Project kick-off: massage robot on a cart

Physiotherapy clinics are short of hands for long, repetitive massage. They want a robot arm on a wheeled cart that goes from room to room and massages with exchangeable therapy heads. Clinics own the machine and pay for repairs, so a worn part must be replaceable on site with hand tools. We plan 200 a year. This is a premium product: cost comes after safety and uptime.

**Treatment**
- Reach 500 mm in over a couch from the cart's front, at 700 to 950 mm above the floor.
- Follow the body at up to 100 mm/s, pressing with up to 80 N; survive 150 N.
- Carry 5 kg on a tool face to ISO 9409-1-50-4-M6.
- The first head gives heat, current, light and 70 kPa of suction. Each hot contact cuts out at 45 °C.
- Heads change without tools. Oil, gel and disinfectant are everyday.

**Cart**
- Parked: through an 800 mm door, at most 900 mm long and 1,400 mm high.
- Mass 100 kg.
- Stands on a 10° slope when parked and on 5° in any pose. While treating, it stands 200 N of a patient pulling down on the arm.
- A handle takes 400 N, the stop button a blow of 250 N.

**Safety and supply**
- 230 V, 300 W, class I, to IEC 60601-1.
- Therapist and patient can each stop it. In a power cut, one hand must free the patient, and the arm must not fall.

**Making**
We are a machine builder with turning, milling and welding, and we buy castings and sheet parts. Injection moulds must stay small: there is no money for one over 200 mm.

---

**1. What decides the design**

The head must take any position and angle on a body, so the arm needs six axes. Three cases size it:
- 5 kg at the head's face with the arm stretched level.
- A patient pulling down on the arm.
- The cart parked in a small room.

**2. Where the arm stands**

Upper arm and forearm are 455 and 495 mm, so the wrist reaches 950 mm from the shoulder. The controller keeps it within 750 mm at all times, for stability (decision 3).

The shoulder sits 194 mm ahead of the cart's middle. The head then works 585 mm beyond the skirt, or 532 mm beyond a castor turned outward. A shoulder in the middle couldn't reach as far at 950 mm height: the wrist, 354 mm above it, would be √(944² + 354²) = 1,008 mm away.

Axis 1 leans 20° forward. That carries the shoulder 82 mm ahead of its foot (240 × sin 20°), so the foot's centre stays between the frame's posts. An upright axis would put it ahead of the front posts. The price is a gravity load on axis 1.

The upper arm lies beside the shoulder and elbow, 99 mm off the middle plane, and the forearm returns to that plane. The elbow can then fold by 139.5° for parking. An upper arm in the same plane would stand in the forearm's way.

**3. Keeping it upright**

The front castors stand 317 mm ahead of the cart's middle, the rear ones 272 mm behind it. With the front castors swung inward, the cart tips about a line 284 mm ahead of its middle. At 750 mm reach the wrist is 660 mm beyond that line. I estimate that 240 N lifts the rear wheels there, a holding moment of 0.66 × 240 = 158 N m.

With the front castors at 272 mm too, 981 × 0.045 = 44 N m of that would be missing and the wrist would be 705 mm beyond the line, so the cart would stand only about 162 N. A counterweight at the rear could make up for it, but it would take 13 kg of steel and bring the cart to 113 kg. Base plate and skirt reach out to the front castors instead, which costs about 0.6 kg. The 10 mm base plate has windows near its sides, where its mass helps little.

**4. Joint drives that come out whole**

A motor beside each reducer, with a belt, would need 115 + 85 = 200 mm across the shoulder. On one axis, motor and reducer fit a barrel of 127 mm. Each joint is therefore a cartridge: hollow strain wave reducer at 100:1, frameless motor, brake, two encoder rings and a round drive board. Set screws hold the rings, so a brake can be changed without scrapping them.

Torque is given as motor torque × 100 × 0.65, capped by reducer and board. The needs are estimates for 5 kg in each axis's worst pose.

| Axis | Needs, N m | Rated / peak, N m | Speed, °/s |
|---|---|---|---|
| Base | 56 (165 × sin 20°) | 140 / 204 | 96 |
| Shoulder | 165 | 140 / 204 | 96 |
| Elbow | 82 | 64 / 107 | 144 |
| Forearm roll | 20 | 32 / 47 | 180 |
| Wrist pitch | 20 | 32 / 47 | 180 |
| Tool roll | 3 (80 N sideways at 37 mm) | 14 / 36 | 180 |

Stretched out level, shoulder and elbow would pass their rated torque. The load itself asks 61 N m of the shoulder there (5 × 9.81 × 1.242). With only the therapy head, 104 N m remains. Within the controller's 750 mm the shoulder needs about 121 N m: 51 for the load (5 × 9.81 × 1.042) and 70 for the arm. The elbow still needs its 82 wherever the forearm is level, so with 5 kg that pose is for short moves. The brakes hold 2 × 100 = 200 N m at the first three joints and 50 at the others, before friction. The reducer maker must confirm the output bearings' moment rating.

**5. Links**

The links are A356 sand castings, apart from the turned roll housing behind the forearm. Bending in the upper arm is at most about 220,000 / 23,500 = 9 MPa at its slimmest section, with a patient pulling on it, against a yield of about 165 MPa, so strength doesn't set the 4.5 mm wall. Milling from solid would cut away most of each block, and die-casting tools don't pay at 200 a year. Pilots centre every joint and screws carry the torque.

**6. Two ways for the lines**

Power and data run through the hollow joints as a loose bundle that can twist. The patient's cable (7 mm), camera cable (4) and vacuum tube (6) have 79 mm² of section. The wrist tubes' 9 mm bore offers 64. These three therefore run outside, in a 27 mm conduit. It slides through flared guides into a loop in the cabinet, which gives 500 mm and is drawn back by a spring reel.

**7. The head and the patient**

A six-axis force sensor inside the tool block measures the pressure, and a depth camera sees the body. Eight stainless electrodes surround a clear suction cup, which is also the lamp's lens. Each electrode has its own thermistor.

At the pump's 80 kPa the 32 mm cup pulls with 64 N. With the head's weight and the contact springs I expect 84 N, more than the 70 N of the three ball plungers. A spring pin therefore locks the head as well. Its knob must be held out while heads are changed; in return it can't be left open.

**8. Stopping and freeing**

The stop button and the patient's hand stop are in series on a safety relay. Heat and vacuum end at once, the head lifts 20 mm and the controller closes the brakes. After 0.5 s the 48 V opens and the brakes lose their supply, so they close even if the controller fails. A battery carries the same stop through a power cut. Holding a button on the tool block frees axes 4 to 6; base, shoulder and elbow stay braked, with 200 N m each against at most 165 from the arm's weight and 5 kg, so the arm can't fall.

**9. Making**

- **Links and handles:** A356, sand cast, then bored or drilled. Cores leave walls of about 6 mm in the joint housings.
- **Motor housings, hubs, roll housing, adapters, tool flange, coupling:** 6061-T6, turned and drilled; the coupling also gets a milled flat and slot. Rotor shafts: 7075-T6.
- **Frame:** S235, laser cut or sawn, welded and powder coated.
- **Trays and rear panel:** galvanised sheet, laser cut and bent.
- **Side panels, rear cover, skirt:** ABS, vacuum formed, because they are too large for our moulds.
- **Front and top covers:** 4 mm ABS bent hot, so they curve one way only.
- **Caps, tool cover, head shell:** injection moulded with about 1° draft; all are under 200 mm, the longest being the tool cover at 148.
- **Conduit clamps:** PA12, printed from nylon powder. Deck collar: ABS, filament printed in halves.
- **Bought:** reducers, motors, brakes, bearings, encoder rings, force sensor, camera, supplies, computer, arm controller, therapy generator, pump, castors.

**10. Assembly and service**

1. Build and test the six drives on the bench.
2. Fit reel, castors and skirt to the base plate; bolt on the welded frame.
3. Bolt the arm base from below while the cabinet is empty; add the shoulder.
4. Slide in the loaded trays, then the rear panel.
5. Fit the covers, side panels and handles.
6. Add upper arm, elbow, forearm and wrist, threading the harness.
7. Fit sensor, tool block and head; close the caps and calibrate.

For service, a side panel comes off after its handle and five screws; two pegs hold its lower edge. The vacuum trap's bowl unscrews by hand outside the cabinet.

**11. Check against the brief**

- Reach 500 mm: met, 532 at worst (194 + 750 − 412). At 950 mm height the wrist is then √(750² + 354²) = 829 mm from the shoulder, of 950.
- 80 N at 100 mm/s, and 150 N: to be tested.
- 5 kg: missed as a continuous load with the forearm level, where the elbow needs 82 N m and is rated 64; within peak torque for short moves.
- Tool face: met, with four M6 on a 50 mm circle, 63 mm rim, 31.5 mm bore and 6 mm pin.
- Suction 70 kPa: to be tested; the pump is rated 80.
- Cut-out at 45 °C: to be tested on every electrode.
- Heat, current and light: to be tested; the lamp isn't in the model yet and must be added.
- Tool-free head change: met, by holding the knob out and pulling with about 70 N. Sealing against oil, gel and disinfectant: to be tested; the acrylic lens needs wipes without alcohol, so a clear plastic that stands alcohol and oil must replace it, still to be chosen and tested. The PC-ABS head shell and tool cover and the PC air pipe and trap bowl need the same test for cracks.
- Door 800 mm: met, 690 with castors turned out. Length: met, 780, or 794 with the front castors turned out. Height: met, 1,273; that leaves 127 mm for the higher shoulder and wider elbow below.
- Mass 100 kg: missed, about 101. The front castors' place saves the 13 kg of a counterweight (decision 3). The larger drives below add to the 101, and the buyer must say whether the cart may pass 100 kg for them.
- Slopes: to be tested; estimates are 22° parked (centre of mass 217 mm inside the wheels' line and 530 up) and 6° stretched out to the side with 5 kg (217 − 165,000 / 1,040 = 58 mm inside and 570 up), to be worked out anew with the larger drives.
- Pull of 200 N: missed by the joints, and by the cart when the head is held out level. The cart's stability is to be tested; estimate 240 at 750 mm reach. At full reach it would be only about 155, so the arm is no grab rail, and the controller keeps the wrist within 750 mm at all times, not only over a patient. The pull asks about 220 N m of the shoulder (200 × 0.75, plus the arm's own weight) and up to 135 of the elbow (200 × 0.495, plus weight), over their peaks of 204 and 107, so the arm may sink. For this and the 5 kg, the elbow must get the size 25 drive (140 / 204 N m) and the shoulder a larger one, with peak torque and brake for 250, as the 220 is an estimate and the heavier elbow adds to it. Both need wider housings, and the shoulder must sit higher: its barrel clears the deck by only 13.5 mm now (77 − 127 / 2). The added weight takes some of the 240 N, which has to be worked out anew. On a head held out level, the pull acts 292 mm beyond the wrist: the cart stands at most 158 / 0.952 = 166 N, wrist pitch needs 58 N m over its peak of 47, and the elbow about 200. The controller must therefore keep the head's face within 750 mm too, forearm roll and wrist pitch need larger drives, and the elbow's must be checked for this lever.
- Handle 400 N: to be tested. Two M6 bolts go into welded bosses.
- Stop button 250 N: to be tested. Three posts behind the panel take the blow.
- 300 W: missed if everything runs at once. Arm 150, brakes 34, therapy 80, pump 15, computer 35, screen 6 and fan 2 make 322 before supply losses. The controller therefore keeps the arm to 90 W while the head heats: (90 + 172) / 0.88 = 298 W, if the supplies lose 12%. That leaves out relay, contactors, charger, camera, scanner and the boards' electronics, so 300 W isn't shown: their draw must be added up and taken off the arm's 90 W. Whether the arm still follows at 100 mm/s on that is to be tested.
- Both stops and one-handed release: provided, to be tested. IEC 60601-1: to be tested.
- Repair with hand tools: to be tested. The drives unscrew and come apart, but the harness's contacts must first come out of their plugs, and the axis is calibrated again afterwards. Glued parts change together, such as rotor with bearings, head shell with lens, and coupling with contact pins. Uptime: open until the reducers' life is worked out and the harness's twisting tested. Cost: not costed.

The model that follows still has the smaller drives and the acrylic lens, and no lamp. No cart goes to a clinic before all three are put right and every test above is passed.

design.py (build123d, millimetres) builds the pieces and their assembly, and ends with product, the parts list, where each made piece names the folder of its shop programs. Part 1 of 5:

FILE: design.py
"""Massage robot: a six-axis arm with a therapy head on a wheeled cabinet. Front is -x."""

import math
from bisect import bisect
from collections import defaultdict, namedtuple
from contextlib import contextmanager
from functools import cache
from itertools import accumulate

from build123d import *


# ---- Skeleton
SHOULDER_X, SHOULDER_Z = -194, 888
UPPER_ARM, FOREARM = 455, 495
LEAN = 20  # axis 1 leans forward
RISE = 40.5

# ---- Threads and fits
PITCH = {2.5: 0.45, 3: 0.5, 4: 0.7, 5: 0.8, 6: 1, 8: 1.25, 12: 1.75}
CLEAR = {2.5: 2.9, 3: 3.4, 4: 4.5, 5: 5.5, 6: 6.6, 8: 9}
SUNK_HEAD = {3: 6.72, 4: 8.96, 5: 11.2}  # ISO 10642
PILOT_PLAY, SOCKET_PLAY, BOND_GAP, PIN_PRESS, JOURNAL_PRESS, LEAD_IN = 0.03, 0.1, 0.05, 0.02, 0.01, 0.5
DOWEL_SLOT = 2  # the slot for the second of two dowels is this much longer than the pin is thick
EDGE_BREAK = 0.3
CLINCH = {3: (4.2, 6.3, 1.5), 4: (5.4, 7.9, 2)}  # self-clinching nuts: hole, body, height
PLASTIC_SCREW, PLASTIC_PILOT, PLASTIC_CLEAR, MOULD_DRAFT = 3.5, 2.8, 4, 1

# ---- Joint drives; z = 0 is the seat of the reducer's flange, the output looks up
Rear = namedtuple("Rear", "name journal race tube tube_bore brake brake_long brake_m brake_nm posts board gap lead harness plug turn amps motor_ring output_ring")
Encoder = namedtuple("Encoder", "d track chip")  # a ring of 32 pole pairs with a nonius track, the radius at which it is read, and its chip
RING_30, RING_35, RING_45 = Encoder(30, 11.25, "iC-MU"), Encoder(34.5, 13.5, "iC-MU150"), Encoder(44.5, 18.5, "iC-MU200")
LARGE = Rear("large", 30, 42, 17, 14, 70, 14, 3, 2, 60, 72, 12, 4, 4.5, 29, 17, 14, RING_45, RING_35)
SMALL = Rear("small", 20, 32, 12, 9, 50, 12, 2.5, 0.5, 42, 56, 10, 3, 3.5, 21, 16.5, 8, RING_35, RING_30)
Gear = namedtuple("Gear", "od flange pcd n m body depth face bore shaft out out_pcd out_n out_m stub steady peak grams")  # steady: the largest average torque
Motor = namedtuple("Motor", "od stack ends gap_d bore rim torque amps rpm grams")
Drive = namedtuple("Drive", "size gear motor rear flange screw floor out_screw seal")
D25 = Drive(25, Gear(115, 9, 102, 12, 4, 90, 27.5, 21, 29, 35, 76, 57, 12, 4, 42, 140, 204, (1428, 420, 200)), Motor(85, 23, 5.5, 63, 51, 2.2, 2.4, 10.5, 1600, (461, 191)), LARGE, 5, 25, 7, 16, 119)
D20 = Drive(20, Gear(95, 8, 84, 12, 3, 74, 25.5, 19, 21, 26, 62, 46, 8, 4, 34, 64, 107, (938, 276, 120)), Motor(70, 18, 5, 51, 40, 2, 1.25, 8.2, 2400, (273, 112)), LARGE, 5, 20, 7, 16, 99)
D17 = Drive(17, Gear(80, 7, 74, 12, 3, 64, 28.5, 20, 19, 24, 54, 40, 12, 3, 32, 51, 70, (680, 200, 120)), Motor(60, 10, 4.5, 43, 33, 1.8, 0.5, 5.5, 4000, (140, 54)), SMALL, 5, 20, 4.5, 14, 88)
D14 = Drive(14, Gear(74, 7, 64, 8, 3, 54, 26, 19, 14, 18, 45, 34, 8, 3, 27, 14, 36, (483, 142, 74)), Motor(50, 14, 4, 35, 26, 1.6, 0.42, 4.4, 3800, (112, 49)), SMALL, 4, 20, 3, 12, None)
RATIO, EFFICIENCY, TOP_SPEED, AIR_GAP, BEARING_WIDE, END_WALL = 100, 0.65, 180, 0.6, 7, 8
STUB_LONG, SOCKET_DEEP, SET_SCREW, SET_LONG = 7.5, 6.5, 3, 4  # the reducers are ordered with this input end, and with dowel holes in case and output
DOG_D, DOG_LONG, DOG_SCREW, FLAT_DEEP = 2, 1.5, 5, 1  # ISO 4028 screws whose dogs stand in the input end; the flats on the rotor's tail
PRELOAD_ROOM, PRELOAD_T, PRELOAD = 1, 0.3, 0.2  # the spring behind the rotor's sliding bearing
TUBE_RACE, TUBE_WIDE, TUBE_PLAY = 6, 4, 0.04  # the centre tube's bearing, 61701 or 61703, is this much larger than the tube
BRAKE_SCREWS, POSTS, LEAD_ANGLE = 30, 90, 180  # where each pattern starts, in degrees
HARNESS_ANGLE, LINK_ANGLE, MOTOR_ANGLE, BRAKE_ANGLE = 30, 125, 270, 232  # the plugs; the first one's lead runs through the centre tube
POST_M, POST_LOW, POST_STUD, BOARD_T, CABLE_PLATE_T, TIE_HOLE = 2.5, 7, 5, 1.6, 1.5, 3
RING_T, RING_GAP = 5, 1.3  # the encoder rings stand 0.4 off their chips
HUB_FLANGE, HUB_HIGH, HUB_NOSE, DOWEL, DOWEL_LONG, DOWEL_IN = 3, 8, 2, 3, 10, 4
CASE_DOWEL, CASE_DOWEL_IN = 12, 4.5  # its length, and the depth of its hole in the link
DOWEL_HOLE = 3.2  # in reducers and links: the pilots centre, the screws carry the torque, and the dowel only lets them go together one way
SEAL_GAP, SEAL_SEAT, SEAL_LIP, PILOT_LONG, SEAT_RING = 2, 3, 0.6, 12, 17
RADIAL_M, RADIAL_LONG, RADIAL_SINK = 5, 16, 0.4

# ---- Arm base and axis 1, measured down from the shoulder axis
DECK, NECK, FOOT = 77, 108, 240
FOOT_D, FOOT_T, FOOT_PCD, FOOT_M, FOOT_DOWEL, FOOT_SLOT_DEEP, BASE_D, BASE_WAIST = 158, 14, 140, 8, 6, 11, 127, 116

# ---- Tee housings: z along the barrel, x along the leg
Tee = namedtuple("Tee", "drive d back leg_d leg socket socket_deep screw_at screws clock cap")  # one screw is out of step, so that the leg goes on one way only
Cap = namedtuple("Cap", "d rim crown dish pcd bore")
SHOULDER_CAP, ELBOW_CAP = Cap(128, 9, 102, 78, 107, 115), Cap(105, 9, 80, 62, 85, 93)
CAP_HIGH, CAP_WALL, CAP_DISH, CAP_M, CAP_SEAT, CAP_SPOT, CAP_BOSS, CAP_BOSS_LONG = 20, 2.5, 3.5, 4, 8, 10, 12, 16
SHOULDER = Tee(D25, 127, 76, 122, NECK, 104, 26, 95, (*range(0, 315, 45), 305), 180, SHOULDER_CAP)
ELBOW = Tee(D20, 104, 66, 98, 108, 82, 28, 91, (*range(30, 330, 60), 320), 150, ELBOW_CAP)
OUTPUT_Y, CAST_WALL, CAST_STOCK, CORE_PRINT = 63, 6, 2, 30
ARM_FACE = OUTPUT_Y + HUB_FLANGE
BARREL_FRONT = ARM_FACE - SEAL_GAP

# ---- Upper arm: x from the shoulder to the elbow, z across the cart from its middle plane
ARM_HALF = ((0, 56), (120, 46), (340, 38), (UPPER_ARM, 41))  # half heights
ARM_THICK, BEAM_THICK, ARM_WALL, ARM_EDGE, DRAFT = 66, 58, 4.5, 6, 1.5
ARM_MIDDLE = ARM_FACE + ARM_THICK / 2

# ---- Roll housing, measured from the elbow axis
GROOVE_D, GROOVE_END, SLEEVE_D, ROLL_FACE = 86, 124, 97, 201

# ---- Forearm: x from the wrist centre; rows are x, y0, y1, z0, z1, fullness
FOREARM_ROWS = (
    (5, -142, -70, -33, 33, 4), (25, -142, -69, -32, 32, 4), (50, -138, -62, -30, 30, 4), (72, -125, -53, -30, 30, 4),
    (92, -105, -48, -30, 30, 4), (110, -104, -48, -30, 30, 4), (130, -103, -47, -31, 31, 4), (160, -91, -25, -32, 33, 3.8),
    (187, -77, 5, -35, 37, 3.4), (212, -66, 30, -42, 44, 3), (238, -56, 46, -49, 50, 2.4), (264, -51, 51, -51, 51, 2), (302, -51, 51, -51, 51, 2),
)
FOREARM_LONG, FOREARM_D, FOREARM_WALL = FOREARM - ROLL_FACE, 102, 4.5
FOREARM_SOCKET, FOREARM_SOCKET_DEEP, FOREARM_SCREW_AT, FOREARM_SINK, FOREARM_SCREWS = 82, 22, 13, 1, (20, 60, 100, -20, -60, -100)  # from the far side

# ---- Wrist
PITCH_D, WRIST_D, WRIST_LEG, WRIST_CAP_D, WRIST_CAP_HIGH = 80, 75, 107, 68, 8
PITCH_OUTPUT, PITCH_BACK, WRIST_NEAR, WRIST_FAR = -39, -167, -47, 42  # across the cart
PITCH_ROOM, WRIST_ROOM, NOSE_ROOM, PITCH_CLOCK, TOOL_CLOCK = 71, 62, 66, 180, -135
SNAP_BORE, SNAP_LIP, SNAP_GROOVE, SNAP_BARB, SNAP_WIDE, SNAP_LONG = 60, 5, 3, 0.5, 20, 10
PITCH_SEAT = PITCH_OUTPUT - D17.gear.face - D17.flange

# ---- Tool, measured down from the wrist centre
FLANGE_D, FLANGE_T, FLANGE_PCD, FLANGE_M, FLANGE_PIN, FLANGE_BORE, FLANGE_BORE_DEEP = 63, 15, 50, 6, 6, 31.5, 6  # ISO 9409-1-50-4-M6
FLANGE_SINK, FLANGE_DOWEL_IN = 6, 3.5  # its own screws lie under the centring bore's floor
SENSOR_D, SENSOR_T, SENSOR_PILOT = 85, 21.5, 5
SENSOR_TOP = WRIST_LEG + D14.flange + D14.gear.face + FLANGE_T
TOOL_DOWEL, TOOL_DOWEL_IN, TOOL_DOWEL_DEEP, TOOL_DOWEL_R, TOOL_DOWEL_ANGLES = 4, 5, 5.5, 36, (0, 160)  # through the tool plate, into sensor and coupling
BLOCK_TOP, BLOCK_X, BLOCK_Y, BLOCK_CORNER, BLOCK_WALL, BLOCK_MOUTH = 102, (-48, 63), (-98, 48), 6, 2.5, 86.5
BLOCK_PAD, BLOCK_INSET, BLOCK_PAD_AT, BLOCK_POSTS = (78, 54), (58, 34), (5, 136), 9
BLOCK_SEAMS, SEAM_DEEP = (-38, 46), 0.5
TUBE_CLIP, TUBE_CLIP_OUT = (50, 24), 7  # in the pad's inset
WRIST_SEAL_GAP = 2  # more than casting, moulding and the cover's screws can stray together
SLACK_AT, SLACK_HIGH, SLACK_R = (108, 32), 44, (46, 54, 62)  # behind the forearm's neck the two cables and the tube make a loop, which the wrist draws out
RELEASE_AT, RELEASE_M, RELEASE_LONG = (-28, -66), 16, 24  # on the tool cover: the button that frees the wrist
TOOL_PLATE_TOP, TOOL_PLATE_T = SENSOR_TOP + SENSOR_T, 6
CAMERA, CAMERA_AT, CAMERA_SCREWS, CAMERA_WINDOW = (90, 25, 25), (7.5, -74), 80, (66, 16)
TOOL_SOCKET_AT, TOOL_SOCKET_M = (0, -60), 16
CAMERA_SOCKET_AT, CAMERA_SOCKET_M = (0, -84), 12  # the camera's data keep away from the patient's lines
SOCKET_TAIL, PLUG_TOP = 11, 30
LEAD_WAY, RELEASE_WAY, LEAD_WAY_LONG, LEAD_WAY_WIDE = 315, 240, 56, 7  # the slots in the tool plate for the leads to the head and to the release button
COUPLING_TOP = TOOL_PLATE_TOP + TOOL_PLATE_T
COUPLING_D, COUPLING_SEAM, PLUNGER_AT, PLUNGERS = 88, 205, 198, (270, 30, 150)
COUPLING_BORE, COUPLING_ROOF, SPIGOT_TOP, PORT_AT, PORT_ANGLE = 62, 8, 188, 185, 60
COUPLING_MOUTH, COUPLING_STEP = 65, (192.4, 194.6)  # the plungers' holes lie in the wider mouth, which the O-ring doesn't touch
COUPLING_VENT, COUPLING_VENT_R = 3, 24  # the air over the head's O-ring goes out and in through the roof and a lead's slot in the tool plate
CONTACT_D, CONTACT_LONG, CONTACT_FLANGE, CONTACT_FACE, CONTACT_PEG, CONTACT_PEG_AT = 24, 8, 34, 186, 3, [(-14.7, 0)]
PORT_SPOT, PORT_SINK, PORT_M, PORT_THREAD, FITTING_THREAD = 12, 0.5, 5, 5, 3.5
AIR_R, AIR_BORE = 38.5, 4.5  # the vacuum's own way down the coupling's wall
PIPE_D, PIPE_WALL, PIPE_BEND, PIPE_LEAD, PIPE_PROUD, PIPE_RUN, PIPE_END = 4, 0.5, 12, 0.3, 4, 238, 277  # it goes in after the key pin has
PIPE_SEAL, CUP_FILTER = (8, 2), (10, 2)  # diameter and thickness
BONDED_SEALS = {3: (3.05, 6.35, 1), 6: (6.7, 11, 1)}
KEY_PIN, KEY_LONG, KEY_R, KEY_ANGLE, KEY_HOLE, KEY_DEEP = 4, 20, 20, 45, 4.3, 5.5  # the pin that lets the head in one way only
SEAL_CORD, SEAL_WIDE, SEAL_DEEP = 2, 2.65, 1.5  # the head's O-rings and their grooves
HEAD_SEAL, LID_SEAL = (59, 189.2), (101, 228.2)  # diameter and top of each groove
PLUNGER_LONG, PLUNGER_BALL, PLUNGER_OUT, DETENT, DETENT_DEEP = 12, 3.5, 0.65, 2.5, 3
LOCK_AT, LOCK_ANGLE, LOCK_M, LOCK_THREAD, LOCK_SEAT, LOCK_FLAT = 199, 105, 6, 10, COUPLING_D / 2 - 1, (24, 12)  # on the coupling's far side, an indexing plunger locks the head in
LOCK_PIN, LOCK_STROKE, LOCK_HEX, LOCK_KNOB, LOCK_HOLE, LOCK_DEEP = 4, 4, (8, 4), (12, 12), 4.5, 4  # hexagon and knob: across and high
HEAD_D, HEAD_TOP, HEAD_KNEE, HEAD_BOTTOM, HEAD_TOE = 110, 226, 252, 275, 96
HEAD_WALL, HEAD_FLOOR, HEAD_LID_T, HEAD_BOARD, HEAD_BOARD_BORE, SPIGOT_WALL, SPIGOT_SHOULDER, SPIGOT_BORE = 3, 4, 7, 85, 7, 3, 6, 50
LENS_D, LENS_T, CUP_D, CUP_BORE, CUP_DEEP = 36, 2, 40, 32, 12  # the lens is also the suction cup between the electrodes
LID_M, LID_PCD, LID_SCREW, LID_POST, LID_BOSS, INSERT_D, INSERT_LONG = 3, 95.6, 12, 20, 8, 4, 6
ELECTRODES, ELECTRODE_PCD, ELECTRODE_D, ELECTRODE_HIGH, ELECTRODE_NECK = 8, 74, 24, 17, 18
ELECTRODE_PIN, ELECTRODE_PIN_LONG, ELECTRODE_FLAT, ELECTRODE_GLAND = 10, 3.8, 4, 15.2  # shorter than the floor is thick, so that the floor is clamped
PROBE_M, PROBE_THREAD, PROBE_LONG, PROBE_HEAD = 4, 8, 19, 5
PROBE_SPRING, PROBE_SPRING_HIGH, PROBE_SPRING_PRESS = (8, 4.2, 0.4), 0.6, 0.15  # DIN 2093 A 8, under each probe's head
HEAD_PLUG_R, PROBE_PLUG_Y, LAMP_PLUG_X = 30, 13.5, -14  # on the head board

# ---- Adapters on the output hubs
Adapter = namedtuple("Adapter", "drive d high room floor")
ADAPTER_WALL = 8
SHOULDER_ADAPTER = Adapter(D25, SHOULDER.socket - SOCKET_PLAY, SHOULDER.socket_deep, SHOULDER.socket - 2 * ADAPTER_WALL, HUB_FLANGE + D25.floor)
FOREARM_ADAPTER = Adapter(D17, FOREARM_SOCKET - SOCKET_PLAY, FOREARM_SOCKET_DEEP, FOREARM_SOCKET - 2 * ADAPTER_WALL, HUB_FLANGE + D17.floor)
TOOL_FLANGE = Adapter(D14, FLANGE_D - PILOT_PLAY, FLANGE_T, FLANGE_BORE, FLANGE_T - FLANGE_BORE_DEEP)

# ---- Conduit and its clamps
CONDUIT_D, CONDUIT_ROOT, CONDUIT_BORE, CONDUIT_PITCH = 27, 23, 21, 7
BAND_WIDE, BAND_T, BAND_PLAY, BAND_SPLIT, EAR_HIGH, EAR_THICK, SADDLE_WIDE, SADDLE_WALL = 28, 4, 0.1, 2, 18, 24, 20, 3.5
BAND_SCREW, GUIDE_PLAY = 16, 1  # the conduit slides in the elbow's band
ARM_BANDS, ARM_CONDUIT, ELBOW_BAND, ELBOW_CONDUIT, NECK_CONDUIT = (142, 359), (60.5, 54), ELBOW.screw_at, 66, 62  # along each link, and off its axis
NECK_BAND, NECK_Y, END_BLOCK, END_BLOCK_WIDE, END_BLOCK_Z, END_SCREWS, END_SCREW_Z = 112, -76, (98, 177), 40, (37, 86), (110, 167), 44
BUSH_D, BUSH_NECK, BUSH_LONG = 19, 17, 36
Lead = namedtuple("Lead", "d across aside")  # its place in the bush and in the conduit
TOOL_CABLE, CAMERA_CABLE, VACUUM_LINE = Lead(7, 2.3, 2.8), Lead(4, -4.2, 2.4), Lead(6, -0.8, -4)

# ---- Cabinet: the side view, corners are x, z and radius
FRONT, REAR, TOP, BOTTOM = -240, 240, 878, 142
SLOPE, CONSOLE, TAIL = 30, 26.5, 19  # degrees: the covers' slope under the deck, the console's, and the underside's at the rear
TOP_FROM, TOP_TO, TAIL_FROM = 8, 222, 50
CHIN_R, BROW_R, CREST_R, CONSOLE_R, TAIL_R = 105, 160, 80, 40, 150
SEAM_X, BACK_FOOT, BACK_KNEE = 157, 150, 550  # the rear cover is straight between its foot and its knee
BACK_ROWS = (  # x and z of the seam, then of the back
    (SEAM_X, BACK_KNEE, REAR, BACK_KNEE), (159, 592, 241, 585), (165, 633, 246, 617), (178, 668, 257, 646), (198, 692, 276, 670), (226, 707, 302, 689),
    (254, 716, 332, 706), (278, 725, 357, 721), (297, 738, 368, 734), (311, 758, 373, 752), (323, 790, 380, 783), (335, 835, 389, 822),
)
HALF_WIDE, BACK_FLAT = 205, 125
PANEL_RIM, PANEL_BEVEL, PANEL_WALL, BACK_WALL, COVER_T, SEAM_GAP = 15, 30, 3, 3, 4, 0.8
COVER_HALF = HALF_WIDE - PANEL_RIM - 0.5
PANEL_SCREWS, PANEL_M = ((-152, 750), (-214, 567), (142, 567), (119, 853), (301, 775)), 5
SPOT_D, SPOT_DEEP = 10, 0.4  # a flat seat under each screw's head
PEGS, PEG_D, PEG_FOOT = ((-200, 250), (142, 250)), 9, 24
Grommet = namedtuple("Grommet", "hole bore panel d flange")
PEG_GROMMET = Grommet(12, 8, 3, 16, 2)
GUIDE_M, GUIDE_BORE, GUIDE_D, GUIDE_HIGH, GUIDE_LONG, GUIDE_NUT = 40, 29, 56, 12, 22, (46, 7)  # flared guides in which the conduit slides
HANDLE_AT, HANDLE_SPAN, HANDLE_M, HANDLE_FOOT, HANDLE_SEAT, HANDLE_SPOT, RECESS, RECESS_DEEP = (126, 812), 160, 6, 22, 19, 12, (200, 48), 10
HANDLE_ROWS = ((-93, 14, 26, -4, 4), (-91, 12, 28, -10, 10), (-86, 11, 30, -16, 16), (-77, 11, 32, -18, 18), (-58, 17, 39, -16, 16), (-32, 27, 45, -11, 15), (0, 30, 47, -9, 15))
HANDLE_BOSS, HANDLE_THREAD = 25, 12
STOP_AT, STOP_WELL, STOP_HOLE = (-56, 725), 53, 22.3
STOP_POST_PCD, STOP_POST_START = 84, 110  # three posts behind the panel take the blow on the button
CHIN = 15  # degrees that the front cover follows round the chin
COVER_SCREW_Y, FRONT_BARS, TOP_BARS, BAR = 150, (300, 600), (50, 195), (20, 6)
SCREEN, SCREEN_BODY, SCREEN_AT, SCANNER, SCANNER_AT = (166, 250), (150, 231), 93, (30, 46), 122
SCREEN_DEEP, SCANNER_GLASS, SCANNER_DEEP = 18, (44, 60), 25
HAND_STOP_M, HAND_STOP_D, HAND_STOP_LONG, HAND_STOP_COLLAR = 12, 28, 90, (36, 12)  # the patient's stop plugs into the far panel, opposite the stop button
HOLDER_AT, HOLDER, HOLDER_OUT, HOLDER_SCREWS = (-115, 690), (56, 20), 24, 36  # where it hangs between sessions
COIL_D, COIL_PITCH, COIL_TURNS, COIL_TOP = 26, 6, 32, 670  # its lead draws out to the far end of a couch
TRAP_AT, TRAP, TRAP_OUT, TRAP_SCREWS, TRAP_PORTS, TRAP_STUB = (70, 545), (58, 34), 28, 40, 18, 9  # outside on the far panel, away from the electrics
BOWL_D, BOWL_LONG, BOWL_M, BOWL_THREAD = 40, 70, 36, 8
SEAT_CORNER, SEAT_PLAY, SEAT_WALL = 9, 0.5, PANEL_WALL - SPOT_DEEP  # socket, holder and trap each stand in a routed seat
PANEL_SEAM_X, PANEL_SEAM_TOOL = -91, 2.5  # a short seam in the side panel's lower rim, and the ball that cuts it
VENT_ROWS, VENT_PITCH, VENT_Z, VENT_WIDE, VENT_DEEP, VENT_SPANS = 10, 10, 408, 4, 12, ((-152, -60), (-50, 50), (60, 152))
BACK_SCREWS, INLET_AT, INLET_CUT, INLET_WINDOW = ((-100, 260), (100, 260), (-100, 548), (100, 548)), (-45, 260), (27.5, 47.5), (58, 60)  # y and z
BREAKER_AT, BREAKER, BREAKER_M, BREAKER_WINDOW = (-90, 303), (28, 22, 42), 12, 20  # its button is pressed through the rear cover
COLLAR_R, COLLAR_TAIL, COLLAR_WALL, COLLAR_EDGE, COLLAR_SEAM_X, COLLAR_PAD_X, COLLAR_PAD_HIGH = 94, 158, 3, 7, 85, 108, 4
CONDUIT_ENTRY = (112, 136)  # beside the deck, outside the circle that the upper arm's barrel sweeps
COLLAR_SCREW_Y, FRONT_COLLAR_SCREW, REAR_COLLAR_SCREW = 78, 11, 30  # degrees round the brow, and mm up the slope
FRONT_NOTCH, REAR_NOTCH = ((19, 69), (27, 48)), (72, 69)  # degrees round the brow or mm up the slope, and half widths

# ---- Base
CASTOR_X, CASTOR_Y, CASTOR_HIGH, WHEEL_D, CASTOR_TRAIL, CASTOR_COLUMN, CASTOR_WIDE, WHEEL_WIDE = 272, 250, 116, 95, 33, 35, 70, 22
CASTOR_AHEAD = 45  # the front castors stand this much further out than the rear ones, which saves a counterweight
SKIRT_LOW, SKIRT_TOP, SKIRT_WALL, SKIRT_EDGE, SKIRT_DRAFT = 112, 140, 3, 8, 5
SKIRT_REAR = ((270, 182, 60), (314, 214, 36), (314, 292, 40))
SKIRT_FRONT = ((270, 182, 60), (314 + CASTOR_AHEAD, 214, 36), (314 + CASTOR_AHEAD, 292, 40))
SKIRT_WAIST = (280, 1500)
PLINTH, PLINTH_CORNER, PLINTH_TOP, PLINTH_FLARE = (474, 358), 60, 212, 20
BASE_T, BASE_INSET, PADS, PAD_D, BASE_EARTH = 10, 9, (300, 490), 25, [(45, 62)]
BASE_WINDOW, BASE_WINDOW_Y = (250, 72), 217  # under the skirt, where the plate's weight does little against tipping
AIR_SLOT, AIR_SLOTS, AIR_PITCH, AIR_X = (10, 200), 6, 22, -70  # too narrow for a finger

# ---- Frame and electrics
POST_X, POST, POST_WALL, FRAME_HALF, CHEEK_T = (-165, 115), 30, 3, 164, 3
FOOT_BAR, FOOT_BAR_SCREWS, FOOT_BAR_OUT = (60, 8), 105, 19  # the bolts stand outside the rails, so that a straight driver reaches them
TRAYS, TRAY_X, TRAY_WIDE, TRAY_T, TRAY_LIP = (250, 365, 480), (-180, 124), 258, 2, 16
TRAY_SCREWS_Y, DRIVER_HOLE = (110, -85), 10  # the middle rails are turned round: each rail has holes for the driver over the screws of the one below
ARM_PLATE, ARM_PLATE_T, ARM_PLATE_BORE, ARM_PLATE_WINDOW, ARM_PLATE_WINDOW_AT, ARM_EARTH = (-88, 262), 12, 84, (110, 180), 155, [(235, 90)]
ARM_PLATE_GUIDE = (124, 131)
LOOP_X, LOOP_Y, LOOP_LOW, LOOP_CLIP_Z, LOOP_CLIP, LOOP_CLIP_SCREWS = (-110, 40), 150, 215, 585, (56, 16), 42  # the conduit's loop of slack beside the trays, and the clip at its end
REEL, REEL_SCREWS = (44, 20), 60  # a spring reel, whose cord is tied to the loop, takes the conduit back in
REAR_PANEL_Z, REAR_PANEL_T, REAR_PANEL_HALF, REAR_PANEL_GAP, REAR_PANEL_SCREWS = (226, 565), 2, 122, 10, (260, 530)
EARTH_HOLES, TERMINAL_T = ((40, 255), (62, 255), (82, 255), (20, 278)), 0.8  # screws for the leads from the inlet, to the base plate, to the arm plate and to the supplies
CHEEK_LOW, CHEEK_REAR, CHEEK_INSET, CHEEK_WINDOW, STOP_WINDOW = 220, 162, 5.5, ((-140, 90), (250, 570)), 64
FAN, FAN_PCD, FAN_AT, DIN_Z, DIN_LONG, DIN_SCREWS = 92, 82.5, (0, 453), 336, 220, 200
Unit = namedtuple("Unit", "bought size screws tray at grams finish")
UNITS = {
    "Supply 48 V": Unit("medical power supply 48 V 350 W, 7.3 A, enclosed, 215 x 115 x 30", (215, 115, 30), (150, 50), 0, (-40, -62), 760, "aluminium"),
    "Supply 24 V": Unit("medical power supply 24 V 150 W, 6.5 A, enclosed", (129, 97, 30), (80, 50), 0, (-85, 62), 420, "aluminium"),
    "Supply 12 V": Unit("medical power supply 12 V 50 W, 4.2 A, enclosed", (99, 82, 30), (56, 50), 0, (50, 62), 250, "aluminium"),
    "Computer": Unit("fanless industrial computer 12 V 35 W with wired, wireless and mobile network", (260, 220, 55), (220, 160), 1, (-25, 0), 3200, "black anodised aluminium"),
    "Arm controller": Unit("robot arm controller 48 V with CAN master, terminator and braking resistor", (120, 200, 55), (90, 140), 2, (-88, 0), 1300, "grey paint"),
    "Therapy generator": Unit("isolated therapy generator 24 V 80 W: multipole heating, microcurrent, lamp output, serial temperature input, and a separate enable input that cuts the output when low or open", (100, 130, 50), (70, 100), 2, (48, -48), 900, "aluminium"),
    "Vacuum pump": Unit("diaphragm vacuum pump 24 V 15 W, 80 kPa, on rubber mounts, with pressure switch and a vent valve that opens without power", (100, 60, 70), (76, 40), 2, (48, 68), 920, "black plastic"),
}
DIN_UNITS = {  # name, width, places along the rail, grams
    "Safety relay": ("safety relay 24 V, two channels with feedback loop, 2 instant contacts and 4 delayed by 0.5 s, 8 A, for DIN rail", 45, [-45], 320),
    "Contactor": ("DC contactor 48 V 25 A with mirror contact, coil 24 V with suppressor, for DIN rail", 45, [2, 49], 380),
}
Case = namedtuple("Case", "bought size at screws grams material finish")
PANEL_UNITS = {
    "Release battery": Case("NiMH back-up unit 48 V 0.6 Ah, 3 A, with fuse, charger, mains failure signal and a 24 V output", (60, 110, 45), (-85, 470), 80, 700, "ABS", "black plastic"),
}

WHITE, TEAL, BLACK = "#ece7de", "#2fa796", "#1d1b1a"


# ---- Geometry that the pieces share
UP = (Align.CENTER, Align.CENTER, Align.MIN)
DOWN = (Align.CENTER, Align.CENTER, Align.MAX)
FLIP = Rot(180, 0, 0)


def sin(angle):
    return math.sin(math.radians(angle))


def cos(angle):
    return math.cos(math.radians(angle))


def tan(angle):
    return math.tan(math.radians(angle))


def polar(r, angle):
    return r * cos(angle), r * sin(angle)


def bolt_circle(pcd, count, start=0):
    return [polar(pcd / 2, start + 360 * k / count) for k in range(count)]


def grid(dx, dy, at=(0, 0)):
    return [(at[0] + i * dx / 2, at[1] + j * dy / 2) for i in (-1, 1) for j in (-1, 1)]


def level(points, z, turn=Location()):
    """Places at height z that look up, or down with FLIP."""
    return [Pos(x, y, z) * turn for x, y in points]


def radial(r, z, angles):
    """Places round the z axis that look outward."""
    return [Rot(0, 0, a) * Pos(r, 0, z) * Rot(0, 90, 0) for a in angles]


def on(at, places):
    return [at * p for p in places]


def frame(origin, x, z):
    return Plane(origin=origin, x_dir=x, z_dir=z).location


def path(corners, closed=False):
    """Lines through corners (x, y, r): r rounds a corner, and a negative r chamfers it."""
    points, runs = [Vector(*c[:2]) for c in corners], []
    for k, (p, corner) in enumerate(zip(points, corners)):
        r = corner[2] if len(corner) > 2 else 0
        back, on = (points[k - 1] - p).normalized(), (points[(k + 1) % len(points)] - p).normalized()
        half = back.get_angle(on) / 2
        reach = r / tan(half) if r > 0 else -r
        runs.append((p + back * reach, p + (back + on).normalized() * (r / sin(half) - r) if r > 0 else None, p + on * reach))
    edges = []
    for k, (a, middle, b) in enumerate(runs):
        if (b - a).length > 1e-6:
            edges.append(Edge.make_line(a, b) if middle is None else Edge.make_three_point_arc(a, middle, b))
        if closed or k + 1 < len(runs):
            edges.append(Edge.make_line(b, runs[(k + 1) % len(runs)][0]))
    return edges


def outline(corners, grow=0, on=Plane.XY):
    """The face inside such corners, grown all round."""
    wire = Wire(path(corners, closed=True))
    face = Face(wire.offset_2d(grow, Kind.INTERSECTION) if grow else wire)
    return on * (face if face.normal_at().Z > 0 else -face)


def half_section(profile):
    """The face to revolve about z; corners are diameter, z and edge."""
    return outline([(c[0] / 2, *c[1:]) for c in profile], on=Plane.XZ)


def rounded_box(xs, ys, r):
    return [(xs[0], ys[0], r), (xs[1], ys[0], r), (xs[1], ys[1], r), (xs[0], ys[1], r)]


def centred_box(size, r, at=(0, 0)):
    return rounded_box(*[(c - s / 2, c + s / 2) for c, s in zip(at, size)], r)


def hexagon(across, z=0):
    return outline(bolt_circle(across / cos(30), 6), on=Plane.XY.offset(z))


def disc(d, z0, z1, mode=Mode.ADD):
    with Locations((0, 0, min(z0, z1))):
        Cylinder(d / 2, abs(z1 - z0), align=UP, mode=mode)


def drafted(d, z0, z1, mode=Mode.ADD):
    """A moulded boss or well, d across at z0 and widening toward z1."""
    with Locations(Pos(0, 0, z0) * (FLIP if z1 < z0 else Location())):
        Cone(d / 2, d / 2 + abs(z1 - z0) * tan(MOULD_DRAFT), abs(z1 - z0), align=UP, mode=mode)


def drill(places, d, depth, above=0):
    with Locations(*places):
        disc(d, -depth, above, Mode.SUBTRACT)


def drilled_depth(m, thread):
    return thread + 3 * PITCH[m]


def tap_drill(m):
    return {8: 6.8, 12: 10.2}.get(m, round(m - PITCH[m], 2))


def tapped(places, m, thread):
    """Blind threads, with the drill's run-out under them."""
    drill(places, tap_drill(m), drilled_depth(m, thread))
    drill(places, m, thread)


def reamed(places, d, depth):
    """Blind holes for dowels, with the drill's run-out under them."""
    drill(places, d - 0.2, depth + 1)
    drill(places, d, depth)


def dowel_slot(pins, d, z, grow=0):
    """For a dowel beside another, or beside a pilot: it points at that one, so that both go in however their distance scatters."""
    first, second = (Vector(*p, z) for p in pins)
    with BuildSketch(Plane(second, x_dir=second - first, z_dir=(0, 0, 1)), mode=Mode.PRIVATE) as slot:
        SlotOverall(d + DOWEL_SLOT + 2 * grow, d + PILOT_PLAY + 2 * grow)
    return slot.sketch.face()


def countersunk(places, m, depth, sink=0):
    """ISO 10642 seats whose heads lie sink under the face."""
    mouth = SUNK_HEAD[m] + 2 * sink + 2
    with Locations(*[p * Pos(0, 0, 1) for p in places]):
        CounterSinkHole(CLEAR[m] / 2, mouth / 2, depth + 1, 90)


def section(x, y0, y1, z0, z1, n):
    """The outline across X at x, widest at z = 0 and drafted from there. n: 2 an ellipse, 6 nearly square."""
    y, half, edges = (y0 + y1) / 2, (y1 - y0) / 2, []
    for high in (z1, z0):
        lean = tan(2 * DRAFT) * abs(high) / 2
        turns = [k * 180 / 400 for k in range(401)]
        rise = [abs(sin(t)) ** (2 / n) if 0 < t < 180 else 0 for t in turns]
        fine = [Vector(x, y + (half - lean * r) * math.copysign(abs(cos(t)) ** (2 / n), cos(t)), high * r) for t, r in zip(turns, rise)]
        run = [0, *accumulate((b - a).length for a, b in zip(fine, fine[1:]))]
        spots = [(bisect(run, s := run[-1] * k / 12) - 1, s) for k in range(1, 12)]
        points = [fine[0], *(fine[i] + (fine[i + 1] - fine[i]) * ((s - run[i]) / (run[i + 1] - run[i])) for i, s in spots), fine[-1]]
        ways = [Vector(0, -lean, way * high).normalized() * (run[-1] / 12) for way in (1, -1)]
        edges.append(Edge.make_spline(points, ways, parameters=list(range(13)), scale=False))
    return Face(Wire(edges))


def sections(rows, wall=0, count=26):
    """Outlines at even steps on curves through the rows, moved in by wall."""
    if wall:
        near = [(rows[max(k - 1, 0)], rows[min(k + 1, len(rows) - 1)]) for k in range(len(rows))]
        rows = [(r[0], *(r[i] + wall * math.hypot(1, (b[i] - a[i]) / (b[0] - a[0])) * (1 if i % 2 else -1) for i in range(1, 5)), r[5]) for r, (a, b) in zip(rows, near)]
    steps = [math.hypot(b[0] - a[0], max(abs(v - u) for u, v in zip(a[1:5], b[1:5]))) for a, b in zip(rows, rows[1:])]
    rates = [[(v - u) / h for u, v in zip(a, b)] for a, b, h in zip(rows, rows[1:], steps)]
    slopes = [rates[0], *([2 * p * q / (p + q) if p * q > 0 else 0 for p, q in zip(a, b)] for a, b in zip(rates, rates[1:])), rates[-1]]
    faces = []
    for i in range(count):
        s, k = i * sum(steps) / (count - 1), 0
        while k < len(steps) - 1 and s > steps[k]:
            s, k = s - steps[k], k + 1
        t, h = s / steps[k], steps[k]
        faces.append(section(*[(1 + 2 * t) * (1 - t) ** 2 * a + t * (1 - t) ** 2 * h * p + t * t * (3 - 2 * t) * b + t * t * (t - 1) * h * q for a, b, p, q in zip(rows[k], rows[k + 1], slopes[k], slopes[k + 1])]))
    return faces


# ---- Where the links stand
ACROSS = Vector(0, 1, 0)
AXIS_1, DECK_WAY = Vector(-sin(LEAN), 0, cos(LEAN)), Vector(cos(LEAN), 0, sin(LEAN))
SHOULDER_AT = Vector(SHOULDER_X, 0, SHOULDER_Z)
ELBOW_AT = SHOULDER_AT + Vector(cos(RISE), 0, sin(RISE)) * UPPER_ARM
WRIST_AT = ELBOW_AT - Vector(FOREARM, 0, 0)
DECK_FRAME = frame(SHOULDER_AT - AXIS_1 * DECK, DECK_WAY, AXIS_1)
FOOT_FRAME = frame(SHOULDER_AT - AXIS_1 * FOOT, DECK_WAY, AXIS_1)
SHOULDER_FRAME = frame(SHOULDER_AT, -AXIS_1, ACROSS)
ARM_FRAME = frame(SHOULDER_AT + ACROSS * ARM_MIDDLE, ELBOW_AT - SHOULDER_AT, ACROSS)  # y looks down
ELBOW_FRAME = frame(ELBOW_AT, (-1, 0, 0), ACROSS)  # y looks up
ROLL_FRAME = frame(ELBOW_AT, ACROSS, (-1, 0, 0))
WRIST_FRAME = frame(WRIST_AT, (0, 0, -1), ACROSS)
TOOL_FRAME = Pos(WRIST_AT)
LEG = frame((0, 0, 0), (0, 0, 1), (1, 0, 0))  # in a tee housing: z along the leg
PITCH_AXIS = frame((0, 0, 0), (1, 0, 0), ACROSS)  # in the forearm: z along axis 5
ROLL_END = frame((FOREARM_LONG, 0, 0), ACROSS, (1, 0, 0))  # in the forearm: on its end face


# ---- Joint drives
Stack = namedtuple("Stack", "stub rotor iron iron_end wall brake brake_end board plate tube bearing tube_bearing")


def stack(d):
    """Heights in a drive, from the reducer's input end to the rear."""
    stub = -d.gear.depth - STUB_LONG
    iron = stub - 4
    wall = iron - d.motor.stack - d.motor.ends - 1.5
    brake_end = wall - END_WALL - d.rear.brake_long
    board = brake_end - POST_LOW
    plate = board - BOARD_T - d.rear.gap
    return Stack(stub, stub - 2, iron, iron - d.motor.stack, wall, wall - END_WALL, brake_end, board, plate, plate - CABLE_PLATE_T, wall - BEARING_WIDE + PRELOAD_ROOM, wall + 3)


def can_d(d):
    return d.gear.body + 5


def nose_d(d):
    return d.gear.shaft + 8


def socket_d(d):
    return max(d.gear.stub + 2 * SET_LONG, d.motor.bore + 3)


def lead_at(d):
    return polar((d.motor.od + d.motor.gap_d) // 4, LEAD_ANGLE)


def flange_holes(d):
    return bolt_circle(d.gear.pcd, d.gear.n, 180 / d.gear.n)


def flange_thread(d):
    return d.screw - d.gear.flange - d.flange + 1


def output_holes(d):
    return bolt_circle(d.gear.out_pcd, d.gear.out_n, 180 / d.gear.out_n)


def output_thread(d):
    return 2 * d.gear.out_m + 1


def output_dowel(d):
    return [(d.gear.out_pcd / 2, 0)]


def case_dowel(d, clock=0):
    """Between two of the flange's screws; it sets the side on which the plugs lie, and the axis's zero before it is calibrated."""
    return [polar(d.gear.pcd / 2, clock)]


def drive_holes(d, seat, clock=0):
    """In a link: the threads and the dowel's hole for a drive."""
    tapped(on(seat, level(flange_holes(d), 0)), d.gear.m, flange_thread(d))
    drill(on(seat, level(case_dowel(d, clock), 0)), DOWEL_HOLE, CASE_DOWEL_IN)


def brake_holes(r):
    return bolt_circle(r.posts, 3, BRAKE_SCREWS)


def post_holes(r):
    return bolt_circle(r.posts, 3, POSTS)


def set_screw_places(d, r):
    return radial(r, stack(d).stub + SOCKET_DEEP / 2, (0, 120, 240))


@cache
def make_reducer_housing(d):
    g = d.gear
    body = g.body - PILOT_PLAY
    with BuildPart() as case:
        revolve(half_section([(g.shaft + 0.9, -g.depth), (body, -g.depth, -0.8), (body, 0), (g.od, 0), (g.od, g.flange, -0.4), (body, g.flange), (body, g.face - 1, -0.8),
                              (g.out + 0.9, g.face - 1), (g.out + 0.9, 2), (g.shaft + 0.9, 2)]), Axis.Z)
        drill(level(flange_holes(d), g.flange), g.m + 0.5, g.flange)
        drill(level(case_dowel(d), g.flange), DOWEL_HOLE, g.flange)
    return case.part


@cache
def make_reducer_output(d):
    """Turns on the unit's own crossed roller bearing."""
    g = d.gear
    with BuildPart() as output:
        revolve(half_section([(g.shaft + 0.9, 2.3), (g.out, 2.3, -0.5), (g.out, g.face, -0.5), (nose_d(d), g.face, -0.3), (nose_d(d), g.face - HUB_NOSE - 0.5), (g.shaft + 0.9, g.face - HUB_NOSE - 0.5)]), Axis.Z)
        drill(level(output_holes(d), g.face), g.out_m, output_thread(d))
        drill(level(output_dowel(d), g.face), DOWEL_HOLE, DOWEL_IN + 0.5)
    return output.part


@cache
def make_reducer_input(d):
    g, end = d.gear, stack(d).stub
    with BuildPart() as shaft:
        revolve(half_section([(g.bore, end), (g.stub - PILOT_PLAY, end, -0.5), (g.stub - PILOT_PLAY, -g.depth - 0.4), (g.shaft, -g.depth - 0.4), (g.shaft, g.face + 1, -0.5), (g.bore, g.face + 1)]), Axis.Z)
        drill(set_screw_places(d, g.stub / 2), DOG_D, DOG_LONG + 0.5)
    return shaft.part


@cache
def make_stator(d):
    m, s = d.motor, stack(d)
    outer, inner, top, low = m.od - 2 * m.rim, m.gap_d + 2.6, s.iron + m.ends, s.iron_end - m.ends
    with BuildPart() as stator:
        revolve(half_section([(m.gap_d, s.iron), (inner, s.iron), (inner, top, -1.2), (outer, top, -1.2), (outer, s.iron), (m.od, s.iron), (m.od, s.iron_end), (outer, s.iron_end),
                              (outer, low, -1.2), (inner, low, -1.2), (inner, s.iron_end), (m.gap_d, s.iron_end)]), Axis.Z)
        with Locations((0, 0, top), (0, 0, low)), PolarLocations((outer + inner) / 4, 18, 10):
            Box((outer - inner) / 2 + 2, 1, 1.5 * m.ends, mode=Mode.SUBTRACT)  # between the coils
    return stator.part


@cache
def make_magnet_ring(d):
    m, s = d.motor, stack(d)
    with BuildPart() as ring:
        disc(m.gap_d - 2 * AIR_GAP, s.rotor, s.iron_end - 2)
        disc(m.bore, s.rotor, s.iron_end - 2, Mode.SUBTRACT)
        with Locations((0, 0, s.iron - m.stack / 2)), PolarLocations(m.gap_d / 2 - AIR_GAP, 20):
            Box(3, 0.5, m.stack + 4, mode=Mode.SUBTRACT)  # between the magnets
    return ring.part


def motor_housing_profile(d):
    g, m, r, s = d.gear, d.motor, d.rear, stack(d)
    pilot, coil_room, seat, seat_end = can_d(d) - PILOT_PLAY, m.od - 2 * m.rim + 1.6, r.race + PILOT_PLAY, s.wall - BEARING_WIDE
    return [(g.body, 0, -LEAD_IN), (g.od, 0, -0.3), (g.od, -d.flange, -0.3), (pilot, -d.flange), (pilot, -d.flange - PILOT_LONG), (pilot - 1, -d.flange - PILOT_LONG - 1), (pilot - 1, s.stub + 4),
            (m.od + 6, s.stub + 1), (m.od + 6, s.brake, -1), (r.journal + 2, s.brake), (r.journal + 2, seat_end), (seat, seat_end), (seat, s.wall, -LEAD_IN), (coil_room, s.wall), (coil_room, s.iron_end),
            (m.od + BOND_GAP, s.iron_end), (m.od + BOND_GAP, -g.depth - 0.5, -LEAD_IN), (g.body, -g.depth - 0.5)]


@cache
def make_motor_housing(d):
    r, s = d.rear, stack(d)
    with BuildPart() as housing:
        revolve(half_section(motor_housing_profile(d)), Axis.Z)
        drill(level(flange_holes(d), 0), CLEAR[d.gear.m], d.flange)
        drill(level(case_dowel(d), 0), DOWEL - PIN_PRESS, d.flange)
        drill(level(brake_holes(r), s.wall), r.brake_m, END_WALL)
        drill(level([lead_at(d)], s.wall), r.lead + 1, END_WALL)
    return housing.part


def rotor_shaft_profile(d):
    g, m, r, s = d.gear, d.motor, d.rear, stack(d)
    mouth, end, seat, tail = s.stub + SOCKET_DEEP, s.board + RING_GAP, m.bore - BOND_GAP, r.journal - 1 - BOND_GAP
    shoulder, race, race_end = s.bearing + BEARING_WIDE, r.tube + TUBE_RACE + PILOT_PLAY, s.tube_bearing + TUBE_WIDE
    return [(g.stub, mouth, -LEAD_IN), (socket_d(d), mouth, -0.3), (socket_d(d), s.rotor), (seat, s.rotor), (seat, s.iron_end - 2, -LEAD_IN), (r.journal + 3, s.iron_end - 2), (r.journal + 3, shoulder),
            (r.journal + JOURNAL_PRESS, shoulder), (r.journal + JOURNAL_PRESS, s.brake + 0.9), (tail, s.brake), (tail, end, -LEAD_IN), (r.tube + 2, end, -0.3), (r.tube + 2, s.tube_bearing), (race, s.tube_bearing),
            (race, race_end), (race + 1, race_end + 1), (race + 1, s.stub, -0.3), (g.stub, s.stub)]


def flat_at(r):
    """From the axis to the two flats that drive the brake's disc and the motor's encoder ring."""
    return (r.journal - 1) / 2 - FLAT_DEEP


@cache
def make_rotor_shaft(d):
    r, s = d.rear, stack(d)
    with BuildPart() as shaft:
        revolve(half_section(rotor_shaft_profile(d)), Axis.Z)
        drill(set_screw_places(d, socket_d(d) / 2), SET_SCREW, (socket_d(d) - d.gear.stub) / 2 + 1)
        with Locations((0, 0, s.brake)), PolarLocations(flat_at(r), 2):
            Box(r.journal, r.journal, s.brake - s.board, align=(Align.MIN, Align.CENTER, Align.MAX), mode=Mode.SUBTRACT)
    return shaft.part


def ball_row(bore, race, wide, play):
    """The balls as one ridge on the inner ring, or with play the groove that they run in."""
    land, crest, half = (2 * bore + race) / 3 + play, (2 * bore + 3 * race) / 5 + play, wide / 4 + play / 4
    return [(land, 0), (land, wide / 2 - half), (crest, wide / 2 - half), (crest, wide / 2 + half), (land, wide / 2 + half), (land, wide)]


@cache
def make_outer_ring(bore, race, wide):
    with BuildPart() as ring:
        revolve(half_section([*ball_row(bore, race, wide, 0.2), (race, wide, -0.3), (race, 0, -0.3)]), Axis.Z)
    return ring.part


@cache
def make_inner_ring(bore, race, wide):
    with BuildPart() as ring:
        revolve(half_section([*ball_row(bore, race, wide, -0.2), (bore, wide, -0.3), (bore, 0, -0.3)]), Axis.Z)
    return ring.part


def rotor_bearing(r):
    return r.journal, r.race, BEARING_WIDE


def tube_bearing(r):
    return r.tube, r.tube + TUBE_RACE, TUBE_WIDE

@cache
def make_preload_spring(r):
    """Stands on the housing's shoulder at z = 0, and presses on the bearing's outer ring."""
    inner, outer, high = r.journal + 3, r.race - 1, PRELOAD_ROOM + PRELOAD
    with BuildPart() as spring:
        revolve(half_section([(inner, 0), (outer, high - PRELOAD_T), (outer, high), (inner, PRELOAD_T)]), Axis.Z)
    return spring.part


@cache
def make_brake_body(r):
    """Friction plate, armature, springs and coil; it hangs under z = 0."""
    bore, room = r.journal + 6, r.posts - 6
    with BuildPart() as brake:
        revolve(half_section([(bore, 0), (r.brake, 0), (r.brake, -2), (r.brake - 2, -2), (r.brake - 2, -4.4), (r.brake, -4.4), (r.brake, -r.brake_long, -0.5), (bore, -r.brake_long), (bore, -4.4), (room, -4.4), (room, -2), (bore, -2)]), Axis.Z)
        drill(level(brake_holes(r), 0), CLEAR[r.brake_m], r.brake_long)
        drill(level(post_holes(r), -r.brake_long, FLIP), POST_M, POST_STUD + 1)
        with Locations(Rot(0, 0, LEAD_ANGLE) * Pos(room / 2 + 0.5, 0, 0)):
            Box(r.brake, r.lead + 4, 3 * r.brake_long, align=(Align.MIN, Align.CENTER, Align.CENTER), mode=Mode.SUBTRACT)  # way for the motor's leads
    return brake.part


@cache
def make_brake_disc(r):
    """Ordered with two flats in its bore; it floats on the rotor's tail."""
    hub, rim = r.journal + 5, r.posts - 7
    with BuildPart() as rotor:
        revolve(half_section([(0, -0.3), (hub, -0.3), (hub, -2.2), (rim, -2.2), (rim, -4.2), (hub, -4.2), (hub, -r.brake_long - 0.5), (0, -r.brake_long - 0.5)]), Axis.Z)
        with BuildSketch():
            Circle((r.journal - 1) / 2)
            Rectangle(2 * flat_at(r) + BOND_GAP, r.journal, mode=Mode.INTERSECT)
        extrude(amount=-r.brake_long - 1, mode=Mode.SUBTRACT)
    return rotor.part


def ring_screw(r):
    """On an encoder ring, looking out."""
    return radial(r, RING_T / 2, [0])


@cache
def make_encoder_ring(e, bore):
    """A set screw holds it, so that it comes off when the board or the brake is changed."""
    with BuildPart() as ring:
        disc(e.d, 0, RING_T)
        disc(bore, 0, RING_T, Mode.SUBTRACT)
        drill(ring_screw(e.d / 2), SET_SCREW, e.d / 2)
    return ring.part


def board_holes(r):
    """The posts as the board's parts side sees them."""
    return [(x, -y) for x, y in post_holes(r)]


def board_notch(r):
    """Depth from the centre, and half width, of the way for the motor's leads."""
    return r.posts / 2 - 3, r.lead / 2 + 5


@cache
def make_drive_board(r):
    near, half = board_notch(r)
    with BuildPart() as board:
        disc(r.board, 0, BOARD_T)
        disc(r.tube + 1.5, 0, BOARD_T, Mode.SUBTRACT)
        extrude(outline(rounded_box((-r.board, -near), (-half, half), 1)), BOARD_T, mode=Mode.SUBTRACT)
        drill(level(board_holes(r), BOARD_T), 2.7, BOARD_T)
    return board.part


@cache
def make_cable_plate(r):
    """The harness is tied to it, so that its twist stays off the plugs."""
    with BuildPart() as plate:
        with BuildSketch():
            Circle(r.tube / 2 + 6)
            with PolarLocations(r.posts / 4, 3, POSTS):
                SlotCenterToCenter(r.posts / 2, 7)
            Circle(r.tube / 2 + 2, mode=Mode.SUBTRACT)
            with Locations(*post_holes(r)):
                Circle(CLEAR[POST_M] / 2, mode=Mode.SUBTRACT)
            with PolarLocations(r.tube / 2 + 8, 3, POSTS):
                Circle(TIE_HOLE / 2, mode=Mode.SUBTRACT)
        extrude(amount=CABLE_PLATE_T)
    return plate.part


def centre_tube_profile(d):
    r, top, low = d.rear, d.gear.face + HUB_HIGH - 1, stack(d).tube
    return [(r.tube_bore, top), (r.tube - TUBE_PLAY, top, -0.3), (r.tube - TUBE_PLAY, low, -0.3), (r.tube_bore, low, -0.3)]


@cache
def make_centre_tube(d):
    with BuildPart() as tube:
        revolve(half_section(centre_tube_profile(d)), Axis.Z)
    return tube.part


@cache
def make_cable_guard(r):
    """Keeps the harness off the edges at both ends of the centre tube; its collar lies on z = 0."""
    od, bore = r.tube_bore + BOND_GAP, r.tube_bore - 1.6
    with BuildPart() as guard:
        revolve(half_section([(bore, -10), (od, -10, -0.3), (od, 0), (r.tube + 2, 0), (r.tube + 2, 1), (bore, 1, 0.8)]), Axis.Z)
    return guard.part


def output_hub_profile(d):
    """On the output face at z = 0: a nose into the reducer, a boss for the next link, and the seat of the centre tube."""
    nose, room, r = nose_d(d) - PILOT_PLAY, d.gear.shaft + 1.5, d.rear
    return [(room, -HUB_NOSE), (nose, -HUB_NOSE, -0.4), (nose, 0), (d.gear.out, 0, -0.3), (d.gear.out, HUB_FLANGE, -0.3), (nose, HUB_FLANGE), (nose, HUB_HIGH, -LEAD_IN),
            (r.tube_bore, HUB_HIGH, -0.4), (r.tube_bore, HUB_HIGH - 1), (r.tube + BOND_GAP, HUB_HIGH - 1), (r.tube + BOND_GAP, 1.5, -0.3), (room, 1.5)]


def adapter_profile(a):
    """A cup on an output hub; z = 0 is the reducer's output face."""
    return [(nose_d(a.drive), HUB_FLANGE, -LEAD_IN), (a.d, HUB_FLANGE, -0.3), (a.d, a.high, -0.8), (a.room, a.high, -LEAD_IN), (a.room, a.floor), (nose_d(a.drive), a.floor)]


def shoulder_adapter_screws():
    return radial(SHOULDER.socket / 2, NECK - SHOULDER.screw_at, [90 - a for a in SHOULDER.screws])


def forearm_adapter_screws():
    return radial(FOREARM_SOCKET / 2, FOREARM_SCREW_AT, FOREARM_SCREWS)


def hub_holes(d, top, dowel=DOWEL_HOLE):
    drill(level(output_holes(d), top), CLEAR[d.gear.out_m], top)
    drill(level(output_dowel(d), top), dowel, top)


@cache
def make_output_hub(d):
    """Its dowel is pressed in on the bench, and slips into the reducer and the next link, so that no press loads the output bearing."""
    with BuildPart() as hub:
        revolve(half_section(output_hub_profile(d)), Axis.Z)
        hub_holes(d, HUB_FLANGE, DOWEL - PIN_PRESS)
    return hub.part


@cache
def make_shoulder_adapter():
    with BuildPart() as adapter:
        revolve(half_section(adapter_profile(SHOULDER_ADAPTER)), Axis.Z)
        hub_holes(D25, HUB_FLANGE + D25.floor)
        drill(shoulder_adapter_screws(), RADIAL_M, ADAPTER_WALL + 1)
    return adapter.part


@cache
def make_forearm_adapter():
    with BuildPart() as adapter:
        revolve(half_section(adapter_profile(FOREARM_ADAPTER)), Axis.Z)
        hub_holes(D17, HUB_FLANGE + D17.floor)
        drill(forearm_adapter_screws(), RADIAL_M, ADAPTER_WALL + 1)
    return adapter.part


FLANGE_HOLES, FLANGE_PIN_AT = bolt_circle(FLANGE_PCD, 4, 45), [polar(FLANGE_PCD / 2, 90)]


@cache
def make_tool_flange():
    with BuildPart() as flange:
        revolve(half_section(adapter_profile(TOOL_FLANGE)), Axis.Z)
        drill(level(output_holes(D14), FLANGE_T), CLEAR[D14.gear.out_m], FLANGE_T)
        drill(level(output_holes(D14), FLANGE_T), FLANGE_SINK, FLANGE_T - HUB_FLANGE - D14.floor)
        drill(level(output_dowel(D14), HUB_FLANGE, FLIP), DOWEL_HOLE, FLANGE_DOWEL_IN)
        drill(level(FLANGE_HOLES, FLANGE_T), FLANGE_M, FLANGE_T)
        drill(level(FLANGE_PIN_AT, FLANGE_T), FLANGE_PIN, FLANGE_T)
    return flange.part


@cache
def make_joint_seal(d):
    """Squeezed into its seat; its lip is pressed back by the next link's face at z = 0, and runs on it."""
    od = d.seal + 0.8
    with BuildPart() as seal:
        revolve(half_section([(od - 6, -SEAL_GAP - SEAL_SEAT), (od, -SEAL_GAP - SEAL_SEAT), (od, -1), (od - 1, SEAL_LIP), (od - 2, SEAL_LIP), (od - 6, -SEAL_GAP)]), Axis.Z)
    return seal.part


@cache
def make_seal_band():
    """Stretched over the flanges of the wrist's drive; it clears the heads of their screws."""
    od, grip, heads = D17.gear.od, D17.gear.od - 1, PITCH_SEAT + D17.flange + D17.gear.flange
    with BuildPart() as band:
        revolve(half_section([(grip, PITCH_SEAT), (od + 2, PITCH_SEAT), (od + 2, WRIST_NEAR), (od, WRIST_NEAR), (od, heads), (grip, heads)]), Axis.Z)
    return band.part


@cache
def make_wrist_seal():
    """Narrows the gap in the tool cover without touching it: its drag would read as a force."""
    bore, rim = WRIST_D + BOND_GAP, BLOCK_MOUTH - 2 * WRIST_SEAL_GAP
    with BuildPart() as seal:
        revolve(half_section([(bore, 0), (rim, -1), (rim, -2), (WRIST_D + 4, -5), (bore, -5)]), Axis.Z)
    return seal.part


# ---- Links
def seat_profile(d, seat, top):
    """What is bored out for a drive: seal seat, room for the flanges, and the pilot."""
    seal, room, low = d.seal, d.seal - 3, seat - SEAT_RING - 4
    return [(0, top), (seal + 2 * LEAD_IN, top), (seal, top - LEAD_IN), (seal, top - SEAL_SEAT), (room, top - SEAL_SEAT), (room, seat),
            (can_d(d) + 2 * LEAD_IN, seat), (can_d(d), seat - LEAD_IN), (can_d(d), low), (0, low)]


def socket_profile(d, top, deep):
    return [(0, top), (d + 2 * LEAD_IN, top), (d, top - LEAD_IN), (d, top - deep), (0, top - deep)]


def core_top(d, seat, top):
    """Corners of a core from the seat ring up through its print."""
    ring, room = can_d(d) - 2 * CAST_STOCK, d.seal - 3 - 2 * CAST_STOCK
    return [(ring, seat - SEAT_RING + 2, 3), (ring, seat + CAST_STOCK, 2), (room, seat + CAST_STOCK + 1, 2), (room, top + CORE_PRINT), (0, top + CORE_PRINT)]


def cap_holes(cap, start=0):
    return bolt_circle(cap.pcd, 4, start)


def cap_bosses(cap, face, start=0):
    """Taken out of a core: the bosses for a cap's screws. face looks out of the housing."""
    with Locations(*[face * Rot(0, 0, start + 90 * k) * Pos(cap.pcd / 2, 0, 0) for k in range(4)]):
        disc(CAP_BOSS, -CAP_BOSS_LONG, CAST_STOCK, Mode.SUBTRACT)
        with Locations((0, 0, -CAP_BOSS_LONG)):
            Box(CAP_BOSS, CAP_BOSS - 0.02, CAP_BOSS_LONG + CAST_STOCK, align=(Align.MIN, Align.CENTER, Align.MIN), mode=Mode.SUBTRACT)


BASE_TOP = FOOT - NECK - SEAL_GAP
BASE_SEAT = FOOT - NECK - D25.gear.face - D25.flange
FOOT_HOLES, FOOT_DOWELS = bolt_circle(FOOT_PCD, 4, 45), bolt_circle(FOOT_PCD, 2)
CAP_THREAD = 9


@cache
def arm_base_body(stock=0):
    with BuildPart() as body:
        revolve(half_section([(0, -stock), (FOOT_D, -stock), (FOOT_D, FOOT_T - 1, 2), (BASE_WAIST, FOOT_T + 2, 4), (BASE_WAIST, BASE_SEAT - 34, 10), (BASE_D, BASE_SEAT - 14, 10), (BASE_D, BASE_TOP + stock), (0, BASE_TOP + stock)]), Axis.Z)
    return body.part


@cache
def arm_base_core():
    bore = BASE_WAIST - 2 * CAST_WALL
    with BuildPart() as core:
        revolve(half_section([(0, -CORE_PRINT), (bore, -CORE_PRINT), (bore, BASE_SEAT - SEAT_RING - 6, 3), *core_top(D25, BASE_SEAT, BASE_TOP)]), Axis.Z)
    return core.part
